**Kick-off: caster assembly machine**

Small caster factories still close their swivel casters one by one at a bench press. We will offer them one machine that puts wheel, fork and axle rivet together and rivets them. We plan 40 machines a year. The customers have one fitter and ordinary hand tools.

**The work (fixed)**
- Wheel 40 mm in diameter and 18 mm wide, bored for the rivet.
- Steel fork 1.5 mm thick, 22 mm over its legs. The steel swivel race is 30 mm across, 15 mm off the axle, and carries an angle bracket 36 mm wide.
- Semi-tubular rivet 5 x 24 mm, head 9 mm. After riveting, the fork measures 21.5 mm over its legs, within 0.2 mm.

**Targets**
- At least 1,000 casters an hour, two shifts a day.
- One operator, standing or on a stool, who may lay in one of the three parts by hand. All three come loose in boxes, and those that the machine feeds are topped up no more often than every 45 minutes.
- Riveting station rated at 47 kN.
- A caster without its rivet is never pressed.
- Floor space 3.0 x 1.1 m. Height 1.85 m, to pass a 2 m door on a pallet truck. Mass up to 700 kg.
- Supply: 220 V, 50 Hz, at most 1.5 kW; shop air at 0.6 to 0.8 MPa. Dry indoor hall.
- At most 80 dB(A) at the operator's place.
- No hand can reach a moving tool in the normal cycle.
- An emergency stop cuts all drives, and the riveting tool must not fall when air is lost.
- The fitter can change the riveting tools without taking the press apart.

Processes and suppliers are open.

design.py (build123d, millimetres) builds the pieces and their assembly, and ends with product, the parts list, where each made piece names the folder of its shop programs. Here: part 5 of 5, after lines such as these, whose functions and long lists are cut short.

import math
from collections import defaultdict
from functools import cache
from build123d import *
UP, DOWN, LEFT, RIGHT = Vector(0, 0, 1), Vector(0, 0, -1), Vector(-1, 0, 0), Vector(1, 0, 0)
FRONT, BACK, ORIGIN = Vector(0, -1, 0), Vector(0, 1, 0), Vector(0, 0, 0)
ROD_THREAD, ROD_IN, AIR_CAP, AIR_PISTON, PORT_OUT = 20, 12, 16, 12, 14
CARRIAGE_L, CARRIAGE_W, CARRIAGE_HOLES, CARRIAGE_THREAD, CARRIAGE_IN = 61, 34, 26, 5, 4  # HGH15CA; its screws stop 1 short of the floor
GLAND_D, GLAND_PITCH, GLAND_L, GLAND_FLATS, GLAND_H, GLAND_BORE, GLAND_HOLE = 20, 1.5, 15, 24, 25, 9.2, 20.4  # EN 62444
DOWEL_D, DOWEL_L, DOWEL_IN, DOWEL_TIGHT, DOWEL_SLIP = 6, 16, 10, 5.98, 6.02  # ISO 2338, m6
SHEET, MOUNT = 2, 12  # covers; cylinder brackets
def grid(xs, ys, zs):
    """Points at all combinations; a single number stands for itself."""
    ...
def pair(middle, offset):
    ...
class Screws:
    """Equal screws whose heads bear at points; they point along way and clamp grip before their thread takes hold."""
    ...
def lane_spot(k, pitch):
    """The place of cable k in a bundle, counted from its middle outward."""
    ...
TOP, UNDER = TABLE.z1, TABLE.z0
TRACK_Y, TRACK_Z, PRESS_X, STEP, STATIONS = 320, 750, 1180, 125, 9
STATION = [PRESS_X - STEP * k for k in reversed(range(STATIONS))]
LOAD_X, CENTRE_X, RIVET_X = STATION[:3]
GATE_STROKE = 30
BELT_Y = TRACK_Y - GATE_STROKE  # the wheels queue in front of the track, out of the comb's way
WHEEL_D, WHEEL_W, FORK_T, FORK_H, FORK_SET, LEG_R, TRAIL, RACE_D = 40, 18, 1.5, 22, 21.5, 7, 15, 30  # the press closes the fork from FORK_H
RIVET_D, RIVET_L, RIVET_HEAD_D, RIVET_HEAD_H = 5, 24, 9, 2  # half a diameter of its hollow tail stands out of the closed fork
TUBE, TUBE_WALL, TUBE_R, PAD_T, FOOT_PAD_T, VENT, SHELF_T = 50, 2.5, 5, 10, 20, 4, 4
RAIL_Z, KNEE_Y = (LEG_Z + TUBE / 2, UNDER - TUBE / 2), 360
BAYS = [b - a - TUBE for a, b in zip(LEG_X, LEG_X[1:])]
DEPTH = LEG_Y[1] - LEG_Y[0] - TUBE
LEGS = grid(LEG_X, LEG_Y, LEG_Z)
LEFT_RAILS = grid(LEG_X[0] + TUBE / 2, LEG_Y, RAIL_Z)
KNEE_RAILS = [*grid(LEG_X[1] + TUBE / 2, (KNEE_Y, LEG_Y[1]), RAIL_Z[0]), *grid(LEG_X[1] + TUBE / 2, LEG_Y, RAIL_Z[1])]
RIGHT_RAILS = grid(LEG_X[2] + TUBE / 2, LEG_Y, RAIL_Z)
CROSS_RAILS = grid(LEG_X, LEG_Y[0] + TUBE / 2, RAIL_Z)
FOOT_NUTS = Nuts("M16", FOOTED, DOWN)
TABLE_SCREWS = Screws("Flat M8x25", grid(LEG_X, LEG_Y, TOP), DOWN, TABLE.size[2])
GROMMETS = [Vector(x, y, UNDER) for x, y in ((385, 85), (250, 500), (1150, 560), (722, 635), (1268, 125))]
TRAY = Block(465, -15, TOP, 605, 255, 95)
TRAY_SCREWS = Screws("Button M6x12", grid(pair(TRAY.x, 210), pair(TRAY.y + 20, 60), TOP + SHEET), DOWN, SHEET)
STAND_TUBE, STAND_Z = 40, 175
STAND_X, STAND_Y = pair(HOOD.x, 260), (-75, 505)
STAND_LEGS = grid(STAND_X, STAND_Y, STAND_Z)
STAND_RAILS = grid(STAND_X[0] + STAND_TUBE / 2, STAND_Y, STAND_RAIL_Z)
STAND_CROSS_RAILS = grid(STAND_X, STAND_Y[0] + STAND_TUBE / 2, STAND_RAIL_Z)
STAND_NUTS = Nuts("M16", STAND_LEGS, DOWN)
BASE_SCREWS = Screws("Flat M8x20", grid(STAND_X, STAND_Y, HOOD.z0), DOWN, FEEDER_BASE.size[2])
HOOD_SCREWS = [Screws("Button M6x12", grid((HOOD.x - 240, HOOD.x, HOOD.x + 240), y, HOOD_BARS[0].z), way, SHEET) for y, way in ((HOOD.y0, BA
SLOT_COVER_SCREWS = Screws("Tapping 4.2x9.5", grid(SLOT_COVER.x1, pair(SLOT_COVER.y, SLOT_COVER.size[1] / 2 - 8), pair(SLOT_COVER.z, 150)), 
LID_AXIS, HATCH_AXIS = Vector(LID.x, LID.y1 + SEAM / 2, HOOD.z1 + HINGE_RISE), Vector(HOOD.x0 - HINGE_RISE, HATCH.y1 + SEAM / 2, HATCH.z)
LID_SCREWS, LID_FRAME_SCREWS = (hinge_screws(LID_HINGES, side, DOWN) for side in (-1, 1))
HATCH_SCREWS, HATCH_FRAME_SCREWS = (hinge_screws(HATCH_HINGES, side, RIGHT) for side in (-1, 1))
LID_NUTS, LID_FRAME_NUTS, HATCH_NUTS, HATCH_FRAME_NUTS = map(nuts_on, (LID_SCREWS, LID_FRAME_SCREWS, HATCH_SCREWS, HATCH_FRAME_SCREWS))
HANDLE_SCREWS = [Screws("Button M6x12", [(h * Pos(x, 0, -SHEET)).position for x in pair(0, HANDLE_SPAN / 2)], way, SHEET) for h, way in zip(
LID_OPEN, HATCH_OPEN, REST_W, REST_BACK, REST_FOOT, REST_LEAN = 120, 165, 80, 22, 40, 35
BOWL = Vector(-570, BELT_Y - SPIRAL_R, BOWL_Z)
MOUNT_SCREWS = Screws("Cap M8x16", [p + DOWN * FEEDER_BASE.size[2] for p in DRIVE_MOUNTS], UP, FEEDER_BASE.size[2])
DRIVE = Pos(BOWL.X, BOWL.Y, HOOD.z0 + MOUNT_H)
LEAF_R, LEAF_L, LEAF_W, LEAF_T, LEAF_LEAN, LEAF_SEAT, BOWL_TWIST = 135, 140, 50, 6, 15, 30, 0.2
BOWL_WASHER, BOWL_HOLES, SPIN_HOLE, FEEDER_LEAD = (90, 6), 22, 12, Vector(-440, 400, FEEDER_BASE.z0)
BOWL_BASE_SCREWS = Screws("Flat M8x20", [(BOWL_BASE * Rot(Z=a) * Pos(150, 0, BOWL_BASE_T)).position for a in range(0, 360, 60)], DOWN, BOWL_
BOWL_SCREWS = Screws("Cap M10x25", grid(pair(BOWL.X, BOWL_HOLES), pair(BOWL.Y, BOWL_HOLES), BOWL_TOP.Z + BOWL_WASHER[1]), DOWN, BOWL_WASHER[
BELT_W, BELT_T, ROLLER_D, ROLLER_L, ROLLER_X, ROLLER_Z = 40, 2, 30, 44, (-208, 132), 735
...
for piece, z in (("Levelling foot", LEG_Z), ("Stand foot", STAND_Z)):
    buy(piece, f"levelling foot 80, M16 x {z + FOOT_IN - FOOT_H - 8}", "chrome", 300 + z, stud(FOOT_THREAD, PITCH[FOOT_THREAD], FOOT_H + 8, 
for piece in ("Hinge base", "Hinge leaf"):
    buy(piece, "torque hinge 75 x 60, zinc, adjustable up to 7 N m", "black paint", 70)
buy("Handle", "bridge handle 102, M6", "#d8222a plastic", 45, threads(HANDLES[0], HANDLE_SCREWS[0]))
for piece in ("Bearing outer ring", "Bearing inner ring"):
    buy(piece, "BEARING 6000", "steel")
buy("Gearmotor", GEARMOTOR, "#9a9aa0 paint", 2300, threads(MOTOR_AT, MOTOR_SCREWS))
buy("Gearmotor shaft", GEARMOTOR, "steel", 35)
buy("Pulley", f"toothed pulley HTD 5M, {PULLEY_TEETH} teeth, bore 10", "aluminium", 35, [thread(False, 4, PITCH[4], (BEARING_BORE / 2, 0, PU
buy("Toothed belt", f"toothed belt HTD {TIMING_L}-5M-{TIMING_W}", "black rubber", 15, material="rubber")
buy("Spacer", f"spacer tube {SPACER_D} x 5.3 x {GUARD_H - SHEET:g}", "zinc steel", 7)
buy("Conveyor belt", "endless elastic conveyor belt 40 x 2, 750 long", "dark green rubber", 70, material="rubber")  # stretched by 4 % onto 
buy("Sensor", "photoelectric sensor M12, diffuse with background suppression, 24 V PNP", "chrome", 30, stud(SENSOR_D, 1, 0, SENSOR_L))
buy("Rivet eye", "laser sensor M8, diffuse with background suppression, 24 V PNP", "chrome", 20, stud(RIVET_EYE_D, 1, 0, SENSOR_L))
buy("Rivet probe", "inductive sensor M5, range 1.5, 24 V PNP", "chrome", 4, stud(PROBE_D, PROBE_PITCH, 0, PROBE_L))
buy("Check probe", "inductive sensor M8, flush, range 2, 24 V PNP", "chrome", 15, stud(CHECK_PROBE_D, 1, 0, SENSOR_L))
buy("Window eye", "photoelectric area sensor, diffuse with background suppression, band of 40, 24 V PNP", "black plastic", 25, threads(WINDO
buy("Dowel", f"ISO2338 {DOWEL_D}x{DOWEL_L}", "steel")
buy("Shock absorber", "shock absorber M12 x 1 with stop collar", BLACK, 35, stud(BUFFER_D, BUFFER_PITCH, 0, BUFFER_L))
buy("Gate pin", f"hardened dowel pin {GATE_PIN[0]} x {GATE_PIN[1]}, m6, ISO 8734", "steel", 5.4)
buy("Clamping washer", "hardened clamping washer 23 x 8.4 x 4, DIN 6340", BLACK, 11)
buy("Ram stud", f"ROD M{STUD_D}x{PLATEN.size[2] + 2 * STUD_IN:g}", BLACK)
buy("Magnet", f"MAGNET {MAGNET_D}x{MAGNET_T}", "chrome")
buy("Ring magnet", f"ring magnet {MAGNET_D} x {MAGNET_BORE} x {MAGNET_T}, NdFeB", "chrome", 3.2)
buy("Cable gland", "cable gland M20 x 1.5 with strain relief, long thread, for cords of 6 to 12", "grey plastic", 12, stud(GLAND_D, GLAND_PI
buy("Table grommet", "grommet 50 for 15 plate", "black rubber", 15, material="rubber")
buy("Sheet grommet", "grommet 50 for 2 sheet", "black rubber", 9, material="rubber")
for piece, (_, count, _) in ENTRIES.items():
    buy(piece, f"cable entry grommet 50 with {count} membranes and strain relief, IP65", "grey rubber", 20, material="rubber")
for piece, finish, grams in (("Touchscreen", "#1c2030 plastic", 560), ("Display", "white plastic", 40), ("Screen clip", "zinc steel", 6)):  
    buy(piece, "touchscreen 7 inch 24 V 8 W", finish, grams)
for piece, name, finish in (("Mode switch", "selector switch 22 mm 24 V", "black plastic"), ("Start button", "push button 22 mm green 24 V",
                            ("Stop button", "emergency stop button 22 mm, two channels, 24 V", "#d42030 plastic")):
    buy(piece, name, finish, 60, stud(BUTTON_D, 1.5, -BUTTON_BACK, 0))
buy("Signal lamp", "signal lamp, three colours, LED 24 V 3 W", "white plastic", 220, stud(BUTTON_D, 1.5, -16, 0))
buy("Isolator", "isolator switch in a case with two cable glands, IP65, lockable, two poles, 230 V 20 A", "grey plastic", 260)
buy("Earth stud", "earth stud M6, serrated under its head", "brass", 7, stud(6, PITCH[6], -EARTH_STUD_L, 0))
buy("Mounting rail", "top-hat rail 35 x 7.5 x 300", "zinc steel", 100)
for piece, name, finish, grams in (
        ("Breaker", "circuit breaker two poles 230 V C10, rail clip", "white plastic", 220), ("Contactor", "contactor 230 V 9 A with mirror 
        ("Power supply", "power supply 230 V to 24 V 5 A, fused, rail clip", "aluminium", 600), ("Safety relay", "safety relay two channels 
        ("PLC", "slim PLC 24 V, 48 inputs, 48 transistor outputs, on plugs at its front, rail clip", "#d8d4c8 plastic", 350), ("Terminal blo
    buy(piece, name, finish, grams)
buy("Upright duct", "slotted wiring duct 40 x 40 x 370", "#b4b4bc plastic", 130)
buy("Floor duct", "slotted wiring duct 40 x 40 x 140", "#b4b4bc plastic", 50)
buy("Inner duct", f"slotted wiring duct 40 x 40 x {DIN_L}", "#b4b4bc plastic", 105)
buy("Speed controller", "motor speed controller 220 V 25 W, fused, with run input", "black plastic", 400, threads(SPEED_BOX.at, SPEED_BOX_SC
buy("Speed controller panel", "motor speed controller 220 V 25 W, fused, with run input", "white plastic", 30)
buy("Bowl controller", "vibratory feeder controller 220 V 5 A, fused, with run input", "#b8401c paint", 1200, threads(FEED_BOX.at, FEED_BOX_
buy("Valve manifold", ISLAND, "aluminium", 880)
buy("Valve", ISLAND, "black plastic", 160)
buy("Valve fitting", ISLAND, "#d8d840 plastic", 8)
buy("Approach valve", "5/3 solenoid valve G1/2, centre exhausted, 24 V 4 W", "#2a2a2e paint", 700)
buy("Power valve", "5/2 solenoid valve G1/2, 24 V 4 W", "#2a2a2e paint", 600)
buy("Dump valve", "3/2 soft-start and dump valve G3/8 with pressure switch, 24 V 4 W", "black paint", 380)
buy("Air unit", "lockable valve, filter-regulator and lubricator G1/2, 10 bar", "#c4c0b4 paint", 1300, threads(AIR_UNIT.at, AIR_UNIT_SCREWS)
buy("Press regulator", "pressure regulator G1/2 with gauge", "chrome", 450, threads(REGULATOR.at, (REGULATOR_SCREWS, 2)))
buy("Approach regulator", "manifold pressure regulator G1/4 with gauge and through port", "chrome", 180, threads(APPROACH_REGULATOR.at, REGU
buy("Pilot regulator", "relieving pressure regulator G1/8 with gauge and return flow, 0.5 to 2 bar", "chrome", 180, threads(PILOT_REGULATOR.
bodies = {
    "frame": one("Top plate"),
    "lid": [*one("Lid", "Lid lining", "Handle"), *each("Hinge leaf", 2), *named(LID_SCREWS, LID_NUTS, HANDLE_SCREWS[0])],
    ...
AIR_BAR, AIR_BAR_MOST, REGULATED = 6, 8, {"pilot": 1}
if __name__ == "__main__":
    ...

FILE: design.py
    slides = [  # joint, on, moves, at, way, stroke, cylinder, piston, bores, mm a second
        ("escapement", "frame", "gate", GATE.load, BACK, GATE_STROKE, GATE.barrel, GATE.rod, [math.sqrt(GATE.bore ** 2 - GATE.rod_d ** 2)] * 2, 200),  # it feeds as its rods draw in
        ("comb engage", "frame", "cross slide", ENGAGE.load, BACK, ENGAGE_STROKE, ENGAGE.barrel, ENGAGE.rod, [ENGAGE.bore], 250),
        ("comb index", "cross slide", "comb", INDEX.load, RIGHT, STEP, INDEX.barrel, INDEX.rod, [INDEX.bore], 250),
        ("hold-down", "frame", "hold-down arm", HOLD.load, DOWN, HOLD_STROKE, HOLD.barrel, HOLD.rod, [HOLD.bore], 300),
        ("centring", "frame", "centring pin", PIN.load, UP, PIN_STROKE, PIN.barrel, PIN.rod, [PIN.bore], 200),
        ("fork load", "frame", "fork pusher", FORK.load, BACK, FORK_STROKE, FORK.barrel, FORK.rod, [math.sqrt(FORK.bore ** 2 - FORK.rod_d ** 2)] * 2, 300),  # it pushes as its rods draw in
        ("pilot", "frame", "pilot pin", PILOT.load, UP, PIN_STROKE, PILOT.barrel, PILOT.rod, [PILOT.bore], 200),
        ("separator", "frame", "rivet separator", PARTING.load, RIGHT, SEPARATOR_STROKE, PARTING.barrel, PARTING.rod, [PARTING.bore] * 2, 200),
        ("rivet lift", "frame", "lifter", LIFT.load, UP, LIFT_STROKE, LIFT.barrel, LIFT.rod, [LIFT.bore], 200),
        ("pick", "frame", "saddle", PICK.load, FRONT, PICK_STROKE, PICK.barrel, PICK.rod, [PICK.bore], 300),
        ("insertion", "saddle", "insertion head", INSERT.load, DOWN, INSERT_STROKE, INSERT.barrel, INSERT.rod, [INSERT.bore], 300),
        ("push", "insertion head", "insertion rod", PUSH.load, DOWN, PUSH_STROKE, PUSH.barrel, PUSH.rod, [PUSH.bore], 200),
        ("press", "frame", "ram", BOOSTER.position, DOWN, PRESS_STROKE, "Booster body-1", "Booster ram-1", [RAM_BORE * BARREL_BORE / PLUNGER_D], 200),  # 1.9 kN at this speed; 47 kN only in the power stroke, at 25
        ("press power", "frame", "intensifier", barrels[0].position, DOWN, PLUNGER_STROKE, "Booster barrel-1", "Intensifier piston-1", [BARREL_BORE], 160),
        ("take-out", "frame", "puller", Vector(PULLER_X, OUT_Y, OUT_Z), LEFT, OUT_STROKE, "Take-out cylinder-1", "Take-out piston-1", [OUT_BORE], 300)]

    def thrust(bores, bar):
        return round(sum(math.pi / 4 * d * d for d in bores) * bar / 10)

    def hinge(name, moves, at, axis, **more):
        return {"name": name, "type": "hinge", "on": "frame", "moves": moves, "at": at, "axis": axis, **more}

    joints = [
        *({"name": name, "type": "slide", "on": on, "moves": moves, "at": at, "axis": way, "range": [0, stroke]} for name, on, moves, at, way, stroke, *_ in slides),
        hinge("bowl", "bowl", BOWL, UP, range=[-BOWL_TWIST, BOWL_TWIST], flexes="Drive leaf spring-1"),  # all three leaves flex, and the bowl rises 0.1 as it twists, 50 times a second
        hinge("belt", "motor shaft", MOTOR, BACK),
        hinge("drive roller", "drive roller", (ROLLER_X[0], BELT_Y, ROLLER_Z), BACK),
        hinge("idler roller", "idler roller", (ROLLER_X[1], BELT_Y, ROLLER_Z), BACK),
        hinge("lid", "lid", LID_AXIS, LEFT, range=[0, LID_OPEN], holds_by=one("Hinge leaf", "Hinge base")),
        hinge("hatch", "hatch", HATCH_AXIS, DOWN, range=[0, HATCH_OPEN], holds_by=["Hinge leaf-3", "Hinge base-3"])]
    drives = [
        *({"joint": s[0], "by": list(s[6:8]), "rated": thrust(s[8], REGULATED.get(s[0], AIR_BAR)), "peak": thrust(s[8], REGULATED.get(s[0], AIR_BAR_MOST)), "speed": s[9]} for s in slides),
        {"joint": "bowl", "by": one("Drive base", "Drive top"), "rated": 60, "peak": 90, "speed": 63},
        {"joint": "belt", "by": one("Gearmotor", "Gearmotor shaft"), "rated": 2, "peak": 3, "speed": 540}]

    # ------------------------------------------------------------ joins
    def welded_between(rails, starts, span, way, posts, spots, side):
        """Each rail is welded to the two posts that its ends meet."""
        nearest = lambda p: min(range(len(spots)), key=lambda k: math.hypot(spots[k].X - p.X, spots[k].Y - p.Y)) + 1
        return [[f"{rails}-{k}", f"{posts}-{nearest(p + way * s)}", "weld"] for k, p in enumerate(starts, 1) for s in (-side / 2, span + side / 2) if p.Y != KNEE_Y]

    def joined(how, piece, *others):
        return [[piece, other, how] for other in others]

    # Screws and nuts on the slides, the press and the feeder are set with medium thread locker.
    joins = [  # MIG fillet welds on tube and plate, TIG on sheet and on the bowl
        *welded_between("Left rail", LEFT_RAILS, BAYS[0], RIGHT, "Leg", LEGS, TUBE),
        *welded_between("Knee rail", KNEE_RAILS, BAYS[1], RIGHT, "Leg", LEGS, TUBE),
        *welded_between("Right rail", RIGHT_RAILS, BAYS[2], RIGHT, "Leg", LEGS, TUBE),
        *welded_between("Cross rail", CROSS_RAILS, DEPTH, BACK, "Leg", LEGS, TUBE),
        *welded_between("Stand rail", STAND_RAILS, STAND_X[1] - STAND_X[0] - STAND_TUBE, RIGHT, "Stand leg", STAND_LEGS, STAND_TUBE),
        *welded_between("Stand cross rail", STAND_CROSS_RAILS, STAND_Y[1] - STAND_Y[0] - STAND_TUBE, BACK, "Stand leg", STAND_LEGS, STAND_TUBE),
        *joined("weld", "Knee rail-1", *each("Cross rail", (3, 5))),
        *([f"{end} pad-{k}", f"Leg-{k}", "weld"] for end in ("Foot", "Top") for k in range(1, 9)),
        *([f"Stand {end} pad-{k}", f"Stand leg-{k}", "weld"] for end in ("foot", "top") for k in range(1, 5)),
        *joined("weld", "Left shelf-1", *each("Cross rail", (1, 3))),
        *joined("weld", "Right shelf-1", *each("Cross rail", (5, 7))),
        *joined("weld", "Rear shelf-1", *each("Knee rail", 2)),
        *joined("weld", "Middle post-1", *each("Cross rail", (5, 6)), "Air panel-1"),
        *joined("weld", "Feeder base-1", *each("Hood bar", 2)),
        *joined("weld", "Hood-1", *one("Hatch side", "Outlet side", "Ledge", "Lid rest")),
        *joined("weld", "Hatch side-1", "Ledge-2"),
        *joined("glue", "Hood-1", *each("Wall lining", 2)),
        *([f"{wall} lining-1", f"{wall}-1", "glue"] for wall in ("Hatch side", "Outlet side", "Lid")),
        *joined("weld", "Bowl wall-1", *one("Bowl base", "Bowl spiral", "Bowl wiper", "Bowl outlet")),
        *joined("weld", "Upright foot-1", *one("Front upright", "Front gusset")), [*one("Front upright", "Front gusset"), "weld"], *joined("weld", "Upright foot-2", *one("Rear upright", "Rear gusset")),
        *(j for end in one("Hopper front", "Hopper back") for j in joined("weld", end, *each("Hopper half", 2))),
        [*one("Chute", "Chute wall"), "weld"], *joined("weld", "Column-1", *each("Column flange", 2)),
        [*one("Gate yoke", "Gate pin"), "press"],
        *joined("press", "Press base-1", *named(PRESS_DOWELS, ANVIL_DOWELS)), *joined("press", "Track beam-1", *named(*RAIL_DOWELS, LOADER_DOWELS)), *joined("press", "Backbone-1", *named(*BACKBONE_DOWELS)),
        *([name, riser, "press"] for s in RISER_DOWELS for name, riser in zip(s.names, each("Riser", (1, 3)))),
        *joined("glue", "Platen-1", *each("Bush housing", 4)),  # retaining compound, cured on the posts so that all four line up
        *([f"Guide bush-{k}", f"Bush housing-{k}", "glue"] for k in range(1, 5)),
        *([f"Bearing inner ring-{k}", ("Drive roller-1", "Idler roller-1")[k > 2], "press"] for k in range(1, 5)),
        [*one("Ring magnet", "Nozzle"), "glue"], [*one("Magnet", "Puller"), "glue"],
        *joined("snap", "Top plate-1", *each("Table grommet", len(GROMMETS))),
        *joined("snap", "Cabinet-1", *one(*ENTRIES)), [*one("Chute wall", "Sheet grommet"), "snap"],
        *([f"{name}-1", f"Mounting rail-{rail + 1}", "clamp"] for name, (rail, *_) in DEVICES.items())]

    # ------------------------------------------------------------ order of assembly
    def put(names, way=UP, travel=150):
        return [{"put": [n if n[0] == "@" or n.rpartition("-")[2].isdigit() else f"{n}-1" for n in ([names] if isinstance(names, str) else names)], "from": way, "travel": travel}]

    def along(name, *moves):
        return [{"put": put(name)[0]["put"], "path": list(moves)}]

    def fasten(*sets):
        return [step for s in sets for step in (put(s.names, -s.way, s.length + s.sunk + (90 if s.points[0].Z == UNDER else 4)) if isinstance(s, Screws) else put(s.names, s.way, 45))]

    def group(name, *steps):
        return [{"group": name, "steps": [s for part in steps for s in part]}]

    def guide(g):
        return put(g.rail, g.normal, 40) + fasten(g.screws)

    def carriages(g):
        return [step for name, p in reversed([*zip(g.carriages, g.middles)]) for step in put(name, -g.along, (p - g.start).length + CARRIAGE_L / 2 + 2)]

    def cylinder(c):
        return put([c.barrel, c.rod], -c.way, c.end + c.out + 5) + (put(c.nose_nut.names, c.way, c.end + c.out - 5) if c.nose_nut.names else []) + put(c.lock_nut.names, c.way, ROD_THREAD)

    def feet(piece, lock_nuts):
        return group(piece, put(each(piece, len(lock_nuts.names))), put(lock_nuts.names, UP, 50)) + put(f"@{piece}", DOWN, 50)

    def hinges(numbers, way):
        return [s for k in numbers for s in put([f"Hinge base-{k}", f"Hinge leaf-{k}"], way, 30)]

    def nutted(piece, nuts, k):
        return put(f"{piece}-{k}", -nuts[k - 1].way, 30) + put(nuts[k - 1].names, nuts[k - 1].way, 22)

    def pressed(*sets):
        return [step for s in sets for step in put(s.names, s.way, DOWEL_L)]

    def with_bearings(piece, first):
        return group(piece, put(piece), *(put([f"Bearing outer ring-{k}", f"Bearing inner ring-{k}"], way, 50) for k, way in enumerate((FRONT, BACK), first))) + put(f"@{piece}", FRONT)

    frame = [
        put(each("Leg", 8)), put(each("Foot pad", 8), DOWN, 20), put(each("Top pad", 8), UP, 20),
        put(each("Cross rail", (1, 3, 5, 7)), UP, 520), put(each("Left rail", (1, 3)) + each("Knee rail", 2) + each("Right rail", (1, 3)), UP, 520),
        put(["Left shelf", "Right shelf", "Rear shelf"], UP, 470), put("Middle post", UP, 60), put(each("Cross rail", (2, 4, 6, 8)), UP, 60),
        put(each("Left rail", (2, 4)) + each("Knee rail", (3, 4)) + each("Right rail", (2, 4)), UP, 60), put("Air panel", FRONT, 60),
        feet("Levelling foot", FOOT_NUTS), put("Top plate"), fasten(TABLE_SCREWS), put(each("Table grommet", len(GROMMETS)), UP, 30)]
    booster = [*one("Booster body", "Booster ram", "Intensifier cap", "Intensifier piston", "Reservoir cap", "Reservoir piston", "Oil gauge"), *each("Booster tie rod", 4), *each("Booster barrel", 2), *each("Booster stay", 4), *each("Booster fitting", 2)]
    press = [
        group("press", put("Press base"), pressed(PRESS_DOWELS, ANVIL_DOWELS), put("Anvil block"), fasten(ANVIL_BLOCK_SCREWS), put("Anvil"), put(ANVIL_SCREW.names, BACK, 60),
              put("Press eye bracket"), fasten(PRESS_EYE_SCREWS), put(["Sensor-3", "Rivet eye"], BACK, 50), fasten(*PRESS_EYE_NUTS, *RIVET_EYE_NUTS), put(each("Press post", 4), UP, 40),
              group("platen", put("Platen"), put("Ram stud", UP, 60), put("Ram coupling", UP, 30), put("Punch holder", DOWN, 30), put("Punch", DOWN, 40), fasten(PUNCH_SCREW)), put("@platen", UP, 340),
              group("bushes", put(each("Bush housing", 4)), put(each("Guide bush", 4), UP, 70)), put("@bushes", UP, 240), put("Crown", UP, 80), fasten(POST_NUTS),
              group("booster", put(booster), put(RAM_NUT.names, DOWN, RAM_THREAD_L), put("Check valve", LEFT, 20)), put("@booster", UP, 130), fasten(BOOSTER_SCREWS)),
        put("@press"), *(put(name, UP, 45) for name in PRESS_SCREWS.names)]
    lifts = [
        *(group(c.name, put(f"Hanger-{k + 1}"), cylinder(c), put(pillars), fasten(HANGER_SCREWS[k])) + put(f"@{c.name}", DOWN, 60)
          for k, (c, pillars) in enumerate(((PIN, each("Pillar", (1, 2))), (PILOT, each("Pillar", (3, 4))), (LIFT, each("Lifter pillar", 2))))),
        fasten(PILLAR_SCREWS), group("pins", put(each("Pin shank", 2)), put(each("Centring pin", 2), UP, 20), fasten(*PIN_SCREWS)), put("@pins", UP, 100), put("Lifter blade", UP, 160),
        group("hopper", put("Hopper front"), put(each("Hopper half", 2), BACK), put("Hopper back", BACK), put("Rivet nest", FRONT), fasten(NEST_SCREWS), put("Rivet probe-2", RIGHT, 20), fasten(NEST_PROBE_NUT), put("Nest roof", FRONT), fasten(ROOF_SCREWS),
              put([PARTING.barrel, PARTING.rod], FRONT), fasten(PARTING_SCREWS)),
        put("@hopper", UP, 200), fasten(*HOPPER_SCREWS),
        group("separator", put("Rivet separator"), put("Rivet probe", RIGHT, 20), fasten(PROBE_NUT)), put("@separator", FRONT, 40), fasten(SEPARATOR_SCREWS)]
    track = [
        put("Fork post"), fasten(FORK_POST_SCREWS), put([FORK.barrel, FORK.rod]), fasten(FORK_SCREWS),
        group("risers", put(each("Riser", 3)), pressed(*RISER_DOWELS)), put("@risers"),
        group("beam", put("Track beam"), pressed(*RAIL_DOWELS, LOADER_DOWELS), put("Flange rail"), fasten(FLANGE_RAIL_SCREWS),
              group("loader", put("Fork loader"), put("Fork eye plate", LEFT), fasten(EYE_PLATE_SCREWS), put(each("Sensor", (4, 5)), LEFT, 50), fasten(*FORK_EYE_NUTS), put("Window eye"), fasten(WINDOW_EYE_SCREWS)),
              put("@loader"), fasten(LOADER_SCREWS), put(each("Rail clip", len(CLIPS)), FRONT), fasten(CLIP_SCREWS), put("Head rail"), put(CLIP_RAIL_SCREWS.names[2:], FRONT, 30)),
        put("@beam"), fasten(BEAM_SCREWS), put("Entry rail"), put("Leg rail"), fasten(LEG_RAIL_SCREWS), put("Wheel nest"), fasten(WHEEL_NEST_SCREWS), put("Wheel fence"), put(CLIP_RAIL_SCREWS.names[:2], FRONT, BEAM.y0 + 20),
        put("Loader shield"), fasten(SHIELD_SCREWS), put("Fork pusher", FRONT, 70), fasten(PUSHER_SCREWS)]
    transfer = [
        *(guide(g) + put(g.carriages, BACK, 116) for g in CROSS_GUIDES),
        group("cross plate", put("Cross plate"), guide(INDEX_GUIDE), carriages(INDEX_GUIDE), put(["Index mount", *each("Buffer mount", 2)]), fasten(INDEX_MOUNT_SCREWS, BUFFER_MOUNT_SCREWS)), put("@cross plate"), fasten(*CROSS_SCREWS),
        cylinder(INDEX), group("carrier", put("Backbone"), pressed(*BACKBONE_DOWELS), put("Carrier", DOWN), fasten(BACKBONE_SCREWS)), put("@carrier"), fasten(CARRIER_SCREWS),
        put("Index lug", RIGHT, 20), fasten(INDEX_LUG_SCREWS), put("Shock absorber-1", LEFT, 25), put("Shock absorber-2", RIGHT, 25), put(BUFFER_NUTS[0].names, LEFT, 40), put(BUFFER_NUTS[1].names, RIGHT, 40),
        group("engage", put("Engage mount"), cylinder(ENGAGE), put("Engage lug", FRONT, 20)), put("@engage"), fasten(ENGAGE_MOUNT_SCREWS, ENGAGE_LUG_SCREWS), put("Comb"), fasten(COMB_SCREWS)]
    stations = [
        group("escapement", put("Gate post"), put([GATE.barrel, GATE.rod]), fasten(GATE_SCREWS), group("yoke", put("Gate yoke"), put("Gate pin", DOWN, 10)), put("@yoke", DOWN, 20), fasten(YOKE_SCREWS)),
        put("@escapement"), fasten(GATE_POST_SCREWS),
        group("rivet check", put("Probe bracket"), put("Check probe", UP, 50), fasten(*CHECK_PROBE_NUTS)), put("@rivet check", UP, 60), fasten(PROBE_BRACKET_SCREWS),
        group("hold-down", put("Upright foot-1"), put("Front upright"), put("Front gusset"), guide(HOLD_GUIDE), put("Hold mount", BACK), fasten(HOLD_MOUNT_SCREWS), cylinder(HOLD), carriages(HOLD_GUIDE),
              group("arm", put("Hold slide"), put("Hold arm", BACK), fasten(ARM_SCREWS), put("Hold pad", DOWN), fasten(PAD_SCREW)), put("@arm", DOWN, 20), fasten(HOLD_SLIDE_SCREWS),
              group("hold stop", put("Hold stop"), group("hold bolt", put(HOLD_STOP_BOLT.names), put(HOLD_STOP_NUT.names, DOWN, 40)), put("@hold bolt", UP, 30)), put("@hold stop", LEFT, 80), fasten(HOLD_STOP_SCREWS)),
        put("@hold-down"), put(each("Clamping washer", 4), UP, 20), fasten(UPRIGHT_SCREWS[0]),
        group("insertion", put("Upright foot-2"), put("Rear upright"), put("Rear gusset"), fasten(GUSSET_SCREWS),
              group("boom", put("Boom"), put("Pick mount", LEFT), fasten(PICK_MOUNT_SCREWS)), put("@boom", LEFT), fasten(BOOM_SCREWS), guide(PICK_GUIDE), cylinder(PICK), carriages(PICK_GUIDE),
              put("Shock absorber-4", BACK, 60), fasten(BUFFER_NUTS[3]), put("Saddle", FRONT, 20), fasten(SADDLE_SCREWS), guide(INSERT_GUIDE), put("Insert mount"), fasten(INSERT_MOUNT_SCREWS), cylinder(INSERT), carriages(INSERT_GUIDE),
              group("head", put("Head block"), put([PUSH.barrel, PUSH.rod], UP, 50), put(PUSH.lock_nut.names, DOWN, 25), put("Insertion rod", DOWN, 20),
                    group("nozzle", put("Nozzle"), put("Ring magnet", UP, 110)), put("@nozzle", DOWN, 110), fasten(NOZZLE_SCREWS), put(each("Pillar", (5, 6))), fasten(HEAD_BLOCK_SCREWS),
                    put("Head plate"), fasten(HEAD_PILLAR_SCREWS), put("Insert slide"), fasten(HEAD_PLATE_SCREWS)),
              put("@head", DOWN, 20), fasten(INSERT_SLIDE_SCREWS), put("Boom end", FRONT), fasten(BOOM_END_SCREWS), put("Shock absorber-3", FRONT, 60), fasten(BUFFER_NUTS[2]),
              group("pick bolt", put(PICK_STOP_BOLT.names), put(PICK_STOP_NUT.names, BACK, 50)), put("@pick bolt", FRONT, 50)),
        put("@insertion", UP, 250), put(each("Clamping washer", range(5, 9)), UP, 20), fasten(UPRIGHT_SCREWS[1])]

    conveyor = [
        group("conveyor", put("Rear cheek"), put("Belt bed", FRONT), fasten(BED_SCREWS[1]), with_bearings("Drive roller", 1), with_bearings("Idler roller", 3),
              put("Conveyor belt", FRONT), put("Front cheek", FRONT), fasten(BED_SCREWS[0]),
              put(each("Belt fence", 2)), put("Belt cover"), fasten(COVER_SCREWS, FENCE_SCREWS), put("Belt leg-1", FRONT), put("Belt leg-2", BACK), fasten(*BELT_LEG_SCREWS),
              put("Motor plate", BACK), fasten(MOTOR_PLATE_SCREWS), put(["Gearmotor", "Gearmotor shaft"], FRONT), fasten(MOTOR_SCREWS), put("Guard back", BACK, 50),
              group("belt drive", put(each("Pulley", 2)), put("Toothed belt", BACK, 30)), put("@belt drive", BACK, 40), fasten(PULLEY_SCREWS),
              put(each("Spacer", 2), BACK), put("Belt guard", BACK), fasten(GUARD_SCREWS),
              put(each("Eye pad", 2), FRONT), put(each("Eye bracket", 2), FRONT), fasten(EYE_SCREWS), put(EYE_NUTS[0].names, BACK, 30), put(each("Sensor", 2), UP, 50), fasten(EYE_NUTS[1])),
        put("@conveyor"), fasten(BELT_FOOT_SCREWS)]
    outlet = [
        group("chute", put("Chute"), put("Chute wall", BACK), put("Chute liner"), fasten(LINER_SCREWS, LINER_NUTS), put("Sheet grommet", BACK, 20),
              group("take-out", put("Take out mount"), put(["Take-out cylinder", "Take-out piston"], RIGHT), fasten(OUT_SCREWS), put(OUT_NUT.names, LEFT, 20), put("Puller", LEFT, 20), put("Magnet", LEFT, 10)),
              put("@take-out"), fasten(*OUT_MOUNT_SCREWS), put("Stripper", LEFT, 30), fasten(*STRIPPER_SCREWS)),
        put("@chute", RIGHT), fasten(*CHUTE_SCREWS), put("Tray", FRONT, TRAY.size[1]), fasten(TRAY_SCREWS)]
    controls = [
        group("screen", put("Column flange-1"), put("Column"), put("Column flange-2"), put("Screen box"), put("Doubler", BACK), fasten(DESK_SCREWS),
              *(along(name, DOWN * 20, (p - COLUMN).X * 6 * RIGHT) for name, p in zip(DESK_NUTS.names, DESK_SCREWS.points)), put(["Touchscreen", "Display"], FRONT), put(each("Screen clip", 4), BACK),
              put(["Mode switch", "Start button", "Reset button", "Stop button"], FRONT), fasten(BUTTON_NUTS), put("Signal lamp"), put(LAMP_NUT.names, DOWN, 20), put("Screen box cover", BACK), fasten(*DESK_COVER_SCREWS)),
        put("@screen"), *(along(name, UP * 130, (p - COLUMN).X * 2 * RIGHT, BACK * 250) for name, p in zip(COLUMN_SCREWS.names, COLUMN_SCREWS.points)),
        put(["Speed controller", "Speed controller panel"], FRONT, SPEED_BOX.y1 + 10), fasten(SPEED_BOX_SCREWS), put(["Press regulator", "Approach regulator"]), fasten(REGULATOR_SCREWS), put("Air unit", FRONT), fasten(AIR_UNIT_SCREWS),
        group("cabinet", put("Cabinet"), put("Roof entry", UP, 20), put("Left entry", LEFT, 20), put("Right entry", RIGHT, 20), put(each("Mounting rail", len(DIN_Z)), BACK, 220), fasten(DIN_SCREWS, DIN_NUTS),
              put("Inner duct", BACK, 220), fasten(INNER_DUCT_SCREWS, INNER_DUCT_NUTS), put("Upright duct", LEFT), fasten(DUCT_SCREWS[0]), put(DUCT_NUTS[0].names, RIGHT, 8)),
        put("@cabinet", BACK, 280), fasten(CABINET_SCREWS, CABINET_NUTS), put(list(DEVICES), BACK, 220), put("Isolator"), fasten(ISOLATOR_SCREWS),
        *(nutted("Cable gland", GLAND_NUTS, k) for k in (1, 3, 4, 5)), nutted("Earth stud", EARTH_NUTS, 1),
        group("cabinet cover", put("Cabinet cover"), nutted("Earth stud", EARTH_NUTS, 2)), put("@cabinet cover", BACK), fasten(*CABINET_COVER_SCREWS), nutted("Earth stud", EARTH_NUTS, 3),
        put("Floor duct"), fasten(DUCT_SCREWS[1], DUCT_NUTS[1]), put("Rear panel", BACK), fasten(SPLASH_SCREWS, SPLASH_NUTS), put("Dump valve"), fasten(DISTRIBUTOR_SCREWS), put("Bowl controller", BACK, 300), fasten(FEED_BOX_SCREWS),
        put(["Valve manifold", *each("Valve", VALVES), *each("Valve fitting", VALVES)], FRONT, 300), fasten(MANIFOLD_SCREWS), put(["Approach valve", "Power valve"]), fasten(PRESS_VALVE_SCREWS),
        put("Pilot regulator", UP, 60), fasten(PILOT_REGULATOR_SCREWS)]
    feeder = [
        group("feeder", put(each("Stand leg", 4)), put(each("Stand foot pad", 4), DOWN, 20), put(each("Stand top pad", 4), UP, 20),
              *(put(each(rail, numbers), UP, 180) for numbers in ((1, 3), (2, 4)) for rail in ("Stand rail", "Stand cross rail")), feet("Stand foot", STAND_NUTS),
              group("feeder base", put("Feeder base"), put(each("Hood bar", 2))), put("@feeder base"), fasten(BASE_SCREWS), nutted("Cable gland", GLAND_NUTS, 2), nutted("Earth stud", EARTH_NUTS, 4),
              group("bowl drive", put([*one("Drive base", "Drive coil", "Drive top"), *each("Drive leaf spring", 3)]), put(each("Rubber mount", 4), DOWN, 25)), put("@bowl drive"), fasten(MOUNT_SCREWS),
              group("bowl", put("Bowl base"), put("Bowl spiral"), put("Bowl wall", DOWN, 170), put("Bowl wiper"), put("Bowl outlet")), put("@bowl"), fasten(BOWL_BASE_SCREWS),
              put("Bowl floor", UP, 170), put("Bowl washer"), fasten(BOWL_SCREWS),
              group("hood", put("Hood"), group("hatch side", put("Hatch side"), put("Ledge-2", RIGHT)), put("@hatch side", LEFT), put("Outlet side", RIGHT), put("Ledge-1", DOWN), put("Lid rest"), nutted("Earth stud", EARTH_NUTS, 5),
                    put(each("Wall lining", 2) + ["Hatch side lining", "Outlet side lining"], DOWN, 620),
                    group("lid", put("Lid"), put("Lid lining", DOWN), put("Handle-1"), fasten(HANDLE_SCREWS[0]), hinges((1, 2), UP), fasten(LID_SCREWS, LID_NUTS)), put("@lid"), fasten(LID_FRAME_SCREWS, LID_FRAME_NUTS),
                    group("hatch", put("Hatch"), put("Handle-2", LEFT), fasten(HANDLE_SCREWS[1]), hinges((3, 4), LEFT), fasten(HATCH_SCREWS, HATCH_NUTS)), put("@hatch", LEFT), fasten(HATCH_FRAME_SCREWS, HATCH_FRAME_NUTS)),
              put("@hood", UP, 460), fasten(*HOOD_SCREWS), put("Slot cover", RIGHT, 20), fasten(SLOT_COVER_SCREWS)),
        put("@feeder", LEFT, 200)]
    order = [step for stage in (frame, press, lifts, track, transfer, stations, conveyor, outlet, controls, feeder) for part in stage for step in part]

    # ------------------------------------------------------------ cables and hoses
    def laid(corners, body="frame"):
        """Straight legs from corner to corner, joined by bends, all fast to one body."""
        corners = [Vector(c) for c in corners]
        legs, spots = [b - a for a, b in zip(corners, corners[1:])], []
        room = [leg.length * (0.9 if k in (0, len(legs) - 1) else 0.5) for k, leg in enumerate(legs)]
        cuts = [0, *(min(a, b, 90) for a, b in zip(room, room[1:])), 0]
        for k, leg in enumerate(legs):
            way = leg.normalized()
            start, end = corners[k] + way * cuts[k], corners[k + 1] - way * cuts[k + 1]
            spots += [[body, p, way] for p in ([start, end] if (end - start).length > 15 else [start if k == 0 else end])]
        return spots

    def cable(d, corners, *moving, finish="black rubber"):
        """It hangs free between its fixed run and each moving one."""
        return {"d": d, "finish": finish, "through": laid(corners) + [spot for body, run in moving for spot in laid(run, body)]}

    lanes = defaultdict(int)

    def lane(loom, pitch):
        """The next free place in a bundle."""
        lanes[loom] += 1
        return lane_spot(lanes[loom] - 1, pitch)

    def entry(name):
        """The next free hole of one of the cabinet's cable entries."""
        return (ENTRIES[name][0] * Pos(lane(name, LANE))).position

    def loom(name, corners):
        aside = lane(name, 5.6 if name == "press" else 4.2)
        return [Vector(c) + aside + UP * aside.X / 2 for c in corners]

    def into(port, side, length=30):
        return [Vector(port) + side * length, Vector(port)]

    FRONT_WAY, LEFT_WAY, PRESS_WAY, REAR_WAY, GAUGE_WAY = GROMMETS
    LOOMS = {  # from below the table to above it
        "front": [FRONT_WAY + DOWN * 150, FRONT_WAY + UP * 130, (372, 130, 900)],
        "left": [LEFT_WAY + DOWN * 130, LEFT_WAY + UP * 110],
        "press": [PRESS_WAY + DOWN * 130, PRESS_WAY + UP * 90],
        "rear": [(610, 600, 500), (680, REAR_WAY.Y, 571), (REAR_WAY.X, REAR_WAY.Y, 571), REAR_WAY + UP * 110]}
    TERMINAL_Y, TERMINAL_Z = CABINET.y0 + SHEET + DEVICES["Terminal block"][4], DIN_Z[1]

    def from_terminals(side):
        """From the terminal strip out through the cabinet's left (-1) or right (1) entry."""
        name = "Left entry" if side < 0 else "Right entry"
        hole = entry(name)
        x = CABINET.x + side * (95 - 4 * lanes[name])
        return [(x, TERMINAL_Y, TERMINAL_Z), (x, hole.Y, hole.Z), *(hole + RIGHT * side * out for out in (5, 75))]

    def device(name, across, end):
        """A terminal on the upper (1) or lower (-1) step of a device, and the spot before it."""
        _, _, _, height, depth = DEVICES[name]
        terminal = (device_place(name) * Pos(across, -end * (height / 2 - 5), 0.7 * depth)).position
        return [terminal, Vector(terminal.X, CABINET.y1 - 45, terminal.Z)]

    def strip(x):
        return [(CABINET.x + x, TERMINAL_Y, TERMINAL_Z), (CABINET.x + x, CABINET.y1 - 45, TERMINAL_Z)]

    def from_gland(lead, across):
        start = device("Terminal block", across, 1)[0]
        return [start, (start.X, lead.Y, start.Z), (start.X, lead.Y, lead.Z), lead + LEFT * 130]

    def up_the_column(name, across):
        """From the top of a device out through the roof."""
        hole, (_, _, _, height, depth) = entry("Roof entry"), DEVICES[name]
        top = (device_place(name) * Pos(across, -height / 2, 0.65 * depth)).position
        return [top, top + UP * 17, *(hole + UP * z for z in (-20, 12)), (hole.X, hole.Y, DESK.z0 + 75)]

    def ducted(d, depth, start, end, finish="grey rubber"):
        """From one device into the inner duct, along it, and out to another. Each end is a device and the place of a slot."""
        def way_in(name, x):
            rail, _, _, height, _ = DEVICES[name]
            side, middle = (1, -1)[rail], INNER_DUCT.position + Vector(x, depth, 0)
            return [Vector(middle.X, middle.Y, DIN_Z[rail] - side * height / 2), middle + UP * side * 32, middle]
        return wire(d, way_in(*start), way_in(*end), finish)

    def earth(k):
        point, way, _ = EARTH_STUDS[k]
        return into(point + way * EARTH_STUD_L, way, 35)

    def wire(d, start, end, finish="grey rubber"):
        return cable(d, [*start, *reversed(end)], finish=finish)

    def to_boom(*tail):
        return [*loom("rear", LOOMS["rear"] + [(625, 665, 860), (600, 675, 1170), *tail])]

    OVER_BOOM = ((590, 570, 1190), (605, 310, 1185), (555, 305, 1228))  # tied short of mid-stroke, so the loops are longest as they hang
    OUT_PORTS = grid((OUT_BODY.x0 + 20, OUT_BODY.x1 - 10), OUT_BODY.y1 + PORT_OUT, OUT_Z)
    PILOT_PORTS = grid(PILOT_REGULATOR.x, pair(PILOT_REGULATOR.y, 9), PILOT_REGULATOR.z1)
    ends = {c.name: [(p, c.side) for p in (*c.ports, c.switch)] for c in CYLINDERS}  # two ports and the switches' lead, each with the way it looks
    ends |= {c.name: [*((p, c.side) for p in c.ports), (c.switch, -c.way)] for c in (GATE, PARTING)}
    ends["Fork"] = [*((p + (UP + LEFT) * 4.5, LEFT) for p in FORK.ports), (FORK.switch, BACK)]
    ends["Take-out"] = [(p, BACK) for p in (*OUT_PORTS, Vector(OUT_BODY.x, OUT_BODY.y1, OUT_Z))]
    LOW_LEFT, LOW_FRONT = [LEFT_WAY + DOWN * 130, LEFT_WAY + UP * 55], [FRONT_WAY + DOWN * 150, FRONT_WAY + UP * 75]
    ROUTES = {  # from under the table to an end p of each cylinder: the fixed run, then the moving ones
        "Gate": lambda p, way: ([*loom("left", LOOMS["left"] + [(230, 480, 900)] * (way == UP)), *into(p, way, 70)],),
        "Separator": lambda p, way: ([*loom("left", LOW_LEFT), *into(p, way, 44)],),
        "Centring": lambda p, way: (into(p, way, 70),),
        "Lifter": lambda p, way: (into(p, way, 70),),
        "Hold-down": lambda p, way: ([*loom("front", LOOMS["front"] + [(372, 135, 1080), (300, 150, 1135)]), (230, 160, p.Z + 40), *into(p, way, 50)],),
        "Fork": lambda p, way: ([*loom("front", [*LOW_FRONT, (390, 190, 655)]), *[(385, FORK.switch.Y + 32, 660)] * (way == BACK), *into(p, way, 32 if way == BACK else 50)],),
        "Pick": lambda p, way: ([*to_boom((575, 660, 1225)), *into(p, way, 90)],),
        "Insertion": lambda p, way: (to_boom(*OVER_BOOM), ("saddle", [(470, 385, 1270), (412, 400, 1270 if p.Z < 1260 else p.Z - 30), *into(p, way, 32)])),
        "Push": lambda p, way: (to_boom(*OVER_BOOM), ("saddle", loom("head", [(497, 405, 1180), (497, 405, p.Z - 80), (487, 393, p.Z - 93)])), ("insertion head", [(RIVET_X, 320, p.Z - 35), *into(p, way, p.Y - 320)])),
        "Engage": lambda p, way: ([*loom("rear", LOOMS["rear"]), *into(p, way, 100)],),
        "Index": lambda p, way: (loom("rear", LOOMS["rear"] + [REAR_WAY + UP * 270, (715, 510, 905)]), ("cross slide", into(p, way, 90))),
        "Pilot": lambda p, way: (into(p, way, 70),),
        "Take-out": lambda p, way: ([*loom("press", LOOMS["press"]), (1330, 500, CHUTE_GROMMET.Z), *(CHUTE_GROMMET + Vector((p.X - CHUTE_GROMMET.X) / 7, y, 4) for y in (60, -14)), *into(p, way, 16)],)}
    BEHIND_LIFTER, TO_THE_FRONT = (400, 625, 300), (520, 400, 300)

    def serve(d, start, route, finish="black rubber"):
        return cable(d, [*start, *route[0]], *route[1:], finish=finish)

    def valve_port(name, port):
        x = VALVE_X[list(ROUTES).index(name)]
        return [Vector(x, MANIFOLD.y0 + port, MANIFOLD.z1 + VALVE_SIZE[2] + PORT_OUT) + UP * rise for rise in (0, 70 + port / 2)]

    def from_valve(name, port):
        if name == "Take-out":
            return valve_port(name, port) + loom("cross", [(560, 330, 280), (1120, 425, 260), (1230, 520, 300)])
        if (name, port) == ("Pilot", VALVE_PORTS[1]):
            return into(PILOT_PORTS[1], UP, 70)[::-1] + [(RIVET_X, 225, 310)]
        return valve_port(name, port) + (loom("to the rear", [(520, 300, 320)]) if name in ("Pick", "Insertion", "Push", "Engage", "Index") else [])

    def from_cabinet(name):
        if name == "Take-out":
            return from_terminals(1)
        ways = {"Centring": [TO_THE_FRONT, (360, 230, 330)], "Pilot": [TO_THE_FRONT, (470, 225, 360)], "Hold-down": [TO_THE_FRONT, (480, 180, 330)], "Fork": [TO_THE_FRONT, (480, 180, 330)],
                "Lifter": [(520, 450, 330)], "Gate": [BEHIND_LIFTER], "Separator": [BEHIND_LIFTER]}
        return from_terminals(-1) + ways.get(name, [(600, 590, 330)])

    BOOSTER_PORTS = [(BOOSTER * Pos(p)).position for p in (
        (-30, -BARREL_OFFSET, BARREL_Z + BARREL_L + CAP_T / 2 + FITTING_H - 14), (-FLANGE_W / 2 - PORT_OUT, 40, DECK_Z + DECK_T / 2),
        (-30, 0, BARREL_Z + BARREL_L + CAP_T + FITTING_H - 14), LIFT_PORT + LEFT * CHECK_L)]
    PRESS_VALVE_PORTS = [Vector(v.x, y, v.z1) for v in reversed(PRESS_VALVES) for y in (225, 250)]
    APPROACH_PORTS = grid(APPROACH_REGULATOR.x, pair(APPROACH_REGULATOR.y, 9), APPROACH_REGULATOR.z1)
    UP_THE_PRESS = LOOMS["press"] + [(1040, 545, 700), (1020, 480, 900)]
    COIL = [(212 + 178 * math.cos(a), 118 - 2.2 * a, 296 + 135 * math.sin(a)) for a in (k * math.pi / 4 for k in range(25))]
    CHECK_PILOT = BOOSTER.position + LIFT_PORT + LEFT * CHECK_L / 2 + BACK * CHECK_FLATS
    SIGNAL, MAINS, EARTH = "grey rubber", "brown rubber", "#a8c020 rubber"

    # Supply 220 V 50 Hz, 7 A: cord 3 x 1.5 mm2, isolator on the table, gland, breaker C10. Each 220 V lead leaves the cabinet through a gland of its own.
    # Earth: the cord's core to the cabinet's stud and the terminal strip; from there to the cover, the frame and, in the 220 V leads, the gear motor, the feeder's base and its hood.
    # Rail 220 V, switched by the contactor: speed controller to the belt's gear motor (0.3 A); bowl controller to the drive coil (1.6 A).
    # Rail 24 V 5 A, from the power supply: PLC, touchscreen, lamp, safety relay, 30 valve coils (16 at once: 1.9 A), sensors and reed switches.
    # PLC outputs, 35: the manifold's 26 coils by one cable, the approach valve's two, the power valve, the dump valve, the lamp's three, and the run input of each controller by a lead of its own.
    # PLC inputs, 43: two reed switches on each of the 14 cylinders, seven eyes, three probes, the pressure switch, three buttons, the safety relay's status.
    # Feed: the bowl stops while the first eye sees the queue, and the belt when the cycle does. The lifter strokes only when the nest's probe is clear, and the nozzle sets out only when the separator's has lost its rivet.
    # Loader: the fork is pushed only when the lower eye sees it and the upper one no hand; that eye also holds the nozzle up.
    # Anything but the pushed fork in the window eye's band vents comb, nozzle, pilot and pusher at once, and is a fault.
    # Press: only the end of an index starts a stroke, once, and only for a caster that the check probe has proved. The eyes at the anvil must be clear before the index and answer within 0.1 s of its end.
    # If not, that is a fault: the press never waits for a part. In manual mode it doesn't stroke without an index either.
    # A fault is latched, and dumps the air. It takes Reset and then Start, and the caster that is at the anvil is then taken out unpressed.
    # Terminals: the field leads have 138 cores. Each pair of reed switches is one rail with one four-core lead, and each cable's cores are one line
    # Stop: the button's two channels open the safety relay, which drops the contactor, the dump valve and the valves' coils. Every valve of the manifold springs to its middle and vents its cylinder.
    # Both press valves exhaust, and the check valve keeps the ram from falling; its bleed lets the ram down on its stop, where the tools are changed with the air locked off.
    # Reset: the relay closes again only when the reset button is let go, through the contactor's mirror contact. Nothing moves and the air stays off, since the PLC has dropped all outputs with the relay's status.
    # Start: the PLC sets the valves for home, heads first, and opens the dump valve, whose soft start takes each cylinder there at a crawl. A second press starts the cycle.
    cables = [
        cable(9, [(1350, 950, 5), (1300, 830, 5), (1300, 770, 300), *into(ISOLATOR_LEADS[1] + BACK * GLAND_H, BACK, 70)]),
        cable(9, [*reversed(into(ISOLATOR_LEADS[0] + BACK * GLAND_H, BACK, 70)), (1220, 765, MAINS_LEAD.Z), *(MAINS_LEAD + RIGHT * x for x in (160, -120)), (930, 640, 500), *reversed(device("Breaker", 0, 1))]),
        wire(5, device("Breaker", 8, -1), device("Contactor", -8, 1), MAINS),
        ducted(5, 24, ("Breaker", -115), ("Power supply", 110), MAINS),
        ducted(5, 30, ("Contactor", 60), ("Terminal block", 110), MAINS),
        wire(5, device("Power supply", 0, 1), strip(40)),
        wire(5, device("Contactor", 12, -1), device("Safety relay", 0, 1)),
        ducted(5, 36, ("Safety relay", 10), ("Terminal block", 60)),
        wire(3, device("Contactor", 16, 1), device("Safety relay", 7, -1)),
        ducted(3, 30, ("Safety relay", 10), ("PLC", -40)),
        *(wire(8, device("PLC", x, -1), strip(x / 5 + 22)) for x in (-30, 30)),
        cable(3, [*strip(52), *earth(0)], finish=EARTH),
        cable(3, [MAINS_LEAD + LEFT * x for x in (GLAND_L, 55)] + earth(0), finish=EARTH),
        cable(3, [*strip(-14), (800, 620, 185), (820, 560, 185), (900, 570, 190), *earth(1)], finish=EARTH),
        cable(3, [*from_terminals(-1), *earth(2)], finish=EARTH),
        cable(3, [FEEDER_LEAD + UP * z for z in (GLAND_L, 55)] + earth(3), finish=EARTH),
        cable(3, [*reversed(earth(3)), (-900, 380, 400), (-880, -110, 480), *earth(4)], finish=EARTH),
        cable(6, [*up_the_column("PLC", 8), *into(SCREEN.position + BACK * SCREEN_BODY[2], BACK, 40)], finish=SIGNAL),
        cable(5, [*up_the_column("PLC", -4), (LAMP.X, 550, 1120), *into(LAMP + DOWN * 16, DOWN, 40)], finish=SIGNAL),
        *(cable(4, [*up_the_column(name, x), (b.X, 565, DESK.z0 + 75), *into(b + BACK * BUTTON_BACK, BACK, 50)], finish=SIGNAL)
          for b, (name, x) in zip([*BUTTONS, BUTTONS[2]], (("PLC", 20), ("PLC", 2), ("PLC", 14), ("Safety relay", 6), ("Safety relay", -6)))),
        *(cable(10, [*reversed(into(start, UP, 80)), (1190, 540, 300), *loom("press", UP_THE_PRESS), *([(1050, p.Y + 30, 1350)] if p.Z > 1400 else []), *into(p, LEFT, 90 if p.Z > 1400 else 45)]) for start, p in zip(PRESS_VALVE_PORTS, BOOSTER_PORTS)),
        cable(4, [*reversed(into(PRESS_VALVE_PORTS[2] + BACK * 75, UP, 80)), (1190, 540, 300), *loom("press", UP_THE_PRESS), (1045, 420, 1120), *into(CHECK_PILOT, BACK, 50)]),
        cable(7, [*from_gland(BELT_LEAD, -45), BEHIND_LIFTER, *loom("left", LOOMS["left"]), (122, 490, 690), (125, 260, 655), *into((SPEED_BOX.x1, SPEED_BOX.y + 30, 655), RIGHT, 55)]),
        cable(4, [*from_terminals(-1), BEHIND_LIFTER, *loom("left", LOOMS["left"]), (132, 490, 680), (135, 260, 640), *into((SPEED_BOX.x1, SPEED_BOX.y + 10, 640), RIGHT, 65)], finish=SIGNAL),
        cable(4, [*from_terminals(-1), *into((FEED_BOX.x1, FEED_BOX.y + 40, FEED_BOX.z), RIGHT, 70)], finish=SIGNAL),
        cable(6, [(SPEED_BOX.x0, SPEED_BOX.y, MOTOR.Z), (MOTOR.X, SPEED_BOX.y, MOTOR.Z), MOTOR + FRONT * (GEARBOX_L + MOTOR_L)]),
        cable(7, [*from_gland(BOWL_LEAD, -60), *into((FEED_BOX.x1, FEED_BOX.y + 20, FEED_BOX.z), RIGHT, 70)]),
        cable(7, [(FEED_BOX.x0, FEED_BOX.y, FEED_BOX.z), (60, FEED_BOX.y, FEED_BOX.z), (-250, FEEDER_LEAD.Y, 255), FEEDER_LEAD + DOWN * 110, FEEDER_LEAD + UP * 158, *into(DRIVE.position + Vector(25, 55, 125), BACK, 150)]),
        cable(9, [*from_gland(VALVE_LEAD, -30), (480, 420, 230), *into((MANIFOLD.x + 60, MANIFOLD.y1, MANIFOLD.z), BACK, 170)], finish=SIGNAL),
        cable(5, [*from_terminals(-1), (650, 540, 230), (655, 445, 260), *into((DISTRIBUTOR.x0 + 25, DISTRIBUTOR.y + 6, DISTRIBUTOR.z1), UP, 60)], finish=SIGNAL),
        *(cable(5, [*from_terminals(1), *into((v.x, v.y1, v.z), BACK, 80)], finish=SIGNAL) for v in PRESS_VALVES),
        *(cable(4, [*from_terminals(-1), BEHIND_LIFTER, *loom("left", LOOMS["left"]), (115, 470, 700), (s.position.X, BELT_Y + 90, 750), (s.position.X, BELT_Y + 45, 855), *into(s.position + UP * SENSOR_L, UP, 25)]) for s in SENSORS[:2]),
        *(cable(4, [*from_cabinet("Fork"), *loom("front", LOW_FRONT), (362, 180, 700), (x, p.Y, 715), *into(p + LEFT * (SENSOR_L - 8), LEFT, p.X - SENSOR_L + 8 - x)]) for p, x in zip(FORK_EYES, (342, 334))),
        cable(4, [*from_cabinet("Fork"), *loom("front", LOOMS["front"][:2]), (385, 165, 830), *into((WINDOW_EYE.x, WINDOW_EYE.y, WINDOW_EYE.z1), UP, 25)]),
        cable(3, [*from_terminals(-1), BEHIND_LIFTER, *loom("left", LOW_LEFT), (300, 428, 645), (480, 428, 645), (480, NEST_Y, 680)], ("rivet separator", into(PROBE + RIGHT * PROBE_L, RIGHT, 16))),
        cable(3, [*from_terminals(-1), BEHIND_LIFTER, *loom("left", LOW_LEFT), (300, 422, 645), (492, 422, 645), (492, NEST_PROBE.Y - 6, 700), *into(NEST_PROBE + RIGHT * PROBE_L, RIGHT, 49)]),
        cable(4, [*from_terminals(1), *loom("press", LOOMS["press"]), (CHECK_PROBE.X, 480, 830), *into(CHECK_PROBE + UP * SENSOR_L, UP, 25)]),
        *(cable(4, [*from_terminals(1), *loom("press", LOOMS["press"]), *into(p + BACK * (SENSOR_L - 8), BACK, 70)]) for p in (WHEEL_EYE, RIVET_EYE)),
        cable(4, [*from_terminals(1), *loom("press", UP_THE_PRESS), (1050, 400, 1200), *into(BOOSTER.position + Vector(-OIL_D / 2, 0, DECK_Z / 2), LEFT, 80)]),
        *(serve(4, from_cabinet(name), route(*ends[name][2])) for name, route in ROUTES.items()),
        cable(10, [*reversed(into((AIR_UNIT.x0, AIR_UNIT.y, AIR_UNIT.z), LEFT, 130)), (720, 370, 330), (560, 250, 200), (430, 125, 200), *COIL, (330, 55, 400)]),
        cable(10, [*reversed(into((AIR_UNIT.x1, AIR_UNIT.y, AIR_UNIT.z), RIGHT, 60)), (1230, 420, 290), (1000, 420, 230), *into((DISTRIBUTOR.x1, DISTRIBUTOR.y, DISTRIBUTOR.z), RIGHT, 100)]),
        cable(10, [*reversed(into((DISTRIBUTOR.x0, DISTRIBUTOR.y, DISTRIBUTOR.z), LEFT, 80)), *into((MANIFOLD.x1, MANIFOLD.y, MANIFOLD.z), RIGHT, 90)]),
        cable(10, [*reversed(into((DISTRIBUTOR.x + 15, DISTRIBUTOR.y + 6, DISTRIBUTOR.z1), UP, 60)), (1120, 290, 300), *(GAUGE_WAY + Vector(9, 0, z) for z in (-150, 95)), *into(APPROACH_PORTS[0], UP, 46)]),
        cable(10, into((REGULATOR.x0, APPROACH_REGULATOR.y, APPROACH_REGULATOR.z), LEFT, REGULATOR.x0 - APPROACH_REGULATOR.x1)),

        cable(10, [*reversed(into(APPROACH_PORTS[1], UP, 46)), *(GAUGE_WAY + Vector(2, 12, z) for z in (95, -200)), *into((PRESS_VALVES[0].x, PRESS_VALVES[0].y0, PRESS_VALVES[0].z), FRONT, 70)]),
        cable(10, [(REGULATOR.x1, GAUGE_WAY.Y, 660), *(GAUGE_WAY + Vector(-6, 0, z) for z in (55, -200)), *into((PRESS_VALVES[1].x, PRESS_VALVES[1].y0, PRESS_VALVES[1].z), FRONT, 70)]),
        cable(6, [*valve_port("Pilot", VALVE_PORTS[1]), *into(PILOT_PORTS[0], UP, 110)]),
        *(serve(6, from_valve(name, port), route(*end)) for name, route in ROUTES.items() for port, end in zip(VALVE_PORTS, ends[name]))]

    product = {
        "name": "Linear caster assembly machine with booster press",
        "yearly": 40,
        "pieces": pieces, "bodies": bodies, "joins": joins, "joints": joints, "drives": drives, "order": order, "cables": cables,
        "stops": [{"joint": "lid", "at": 0, "between": one("Lid", "Ledge")}, {"joint": "lid", "at": LID_OPEN, "between": one("Lid", "Lid rest")}, {"joint": "hatch", "at": 0, "between": ["Hatch-1", "Ledge-2"]},
                  {"joint": "press", "at": PRESS_STROKE, "between": one("Booster ram", "Booster body")}, {"joint": "hold-down", "at": HOLD_STROKE, "between": ["Hold slide-1", *HOLD_STOP_BOLT.names]},
                  {"joint": "comb index", "at": 0, "between": one("Carrier", "Shock absorber")}, {"joint": "comb index", "at": STEP, "between": ["Index lug-1", "Shock absorber-2"]},
                  {"joint": "pick", "at": 0, "between": ["Saddle-1", "Shock absorber-4"]}, {"joint": "pick", "at": PICK_STROKE, "between": ["Saddle-1", *PICK_STOP_BOLT.names]}],
        "couples": [{"follows": "drive roller", "drive": "belt", "between": ["Pulley-2", "Pulley-1"], "belt": "Toothed belt-1"},
                    {"follows": "idler roller", "drive": "drive roller", "between": one("Idler roller", "Drive roller"), "belt": "Conveyor belt-1"}],
        "tools": [{"on": "Nozzle-1", "at": NOZZLE.position, "payload_kg": 0.05}, {"on": "Comb-1", "at": (STATION[4], TRACK_Y, COMB.z), "payload_kg": 1.2}, {"on": "Puller-1", "at": (PULLER_X, OUT_Y, OUT_Z), "payload_kg": 0.15},
                  {"on": "Fork pusher-1", "at": PUSHER.position, "payload_kg": 0.05}],
        "show": [
            {"move": {"comb index": STEP, "separator": SEPARATOR_STROKE, "insertion": INSERT_STROKE, "rivet lift": LIFT_STROKE, "belt": 360, "bowl": BOWL_TWIST}, "seconds": 1},
            {"move": {"insertion": 0, "fork load": FORK_STROKE, "press": APPROACH, "hold-down": HOLD_STROKE, "bowl": -BOWL_TWIST}, "seconds": 0.7},
            {"move": {"pick": PICK_STROKE, "separator": 0, "pilot": PIN_STROKE, "centring": PIN_STROKE, "press": PRESS_STROKE, "press power": PLUNGER_STROKE, "bowl": BOWL_TWIST}, "seconds": 0.8},
            {"move": {"insertion": INSERT_STROKE - PILOT_YIELD, "centring": 0, "press power": 0, "bowl": -BOWL_TWIST}, "seconds": 0.4},
            {"move": {"insertion": INSERT_STROKE, "pilot": PIN_STROKE - PILOT_YIELD, "press": APPROACH, "bowl": BOWL_TWIST}, "seconds": 0.3},
            {"move": {"insertion": INSERT_STROKE - PUSH_STROKE + PUSH_BACK + RIVET_L - FORK_H, "push": PUSH_STROKE, "pilot": 0, "comb engage": ENGAGE_STROKE, "press": 0, "hold-down": 0, "bowl": -BOWL_TWIST}, "seconds": 0.6},
            {"move": {"insertion": 0, "push": 0, "fork load": 0, "comb index": 0, "take-out": OUT_STROKE, "belt": 720, "bowl": BOWL_TWIST}, "seconds": 1},
            *({"move": {"comb engage": 0, "escapement": gate, "pick": left * PICK_STROKE, "take-out": left * OUT_STROKE, "rivet lift": left * LIFT_STROKE, "belt": 1080 - 360 * left, "bowl": twist}, "seconds": 0.4, "steady": True}
              for gate, left, twist in ((0, 0.65, -BOWL_TWIST), (GATE_STROKE, 0.3, BOWL_TWIST), (0, 0, 0)))],
        "spec": {"grams": 510000,
                 "size": [None, None, 1665], "volts": 220, "watts": 1500,
                 "loads": [{"on": "Anvil-1", "newtons": 47000, "way": DOWN}]}}
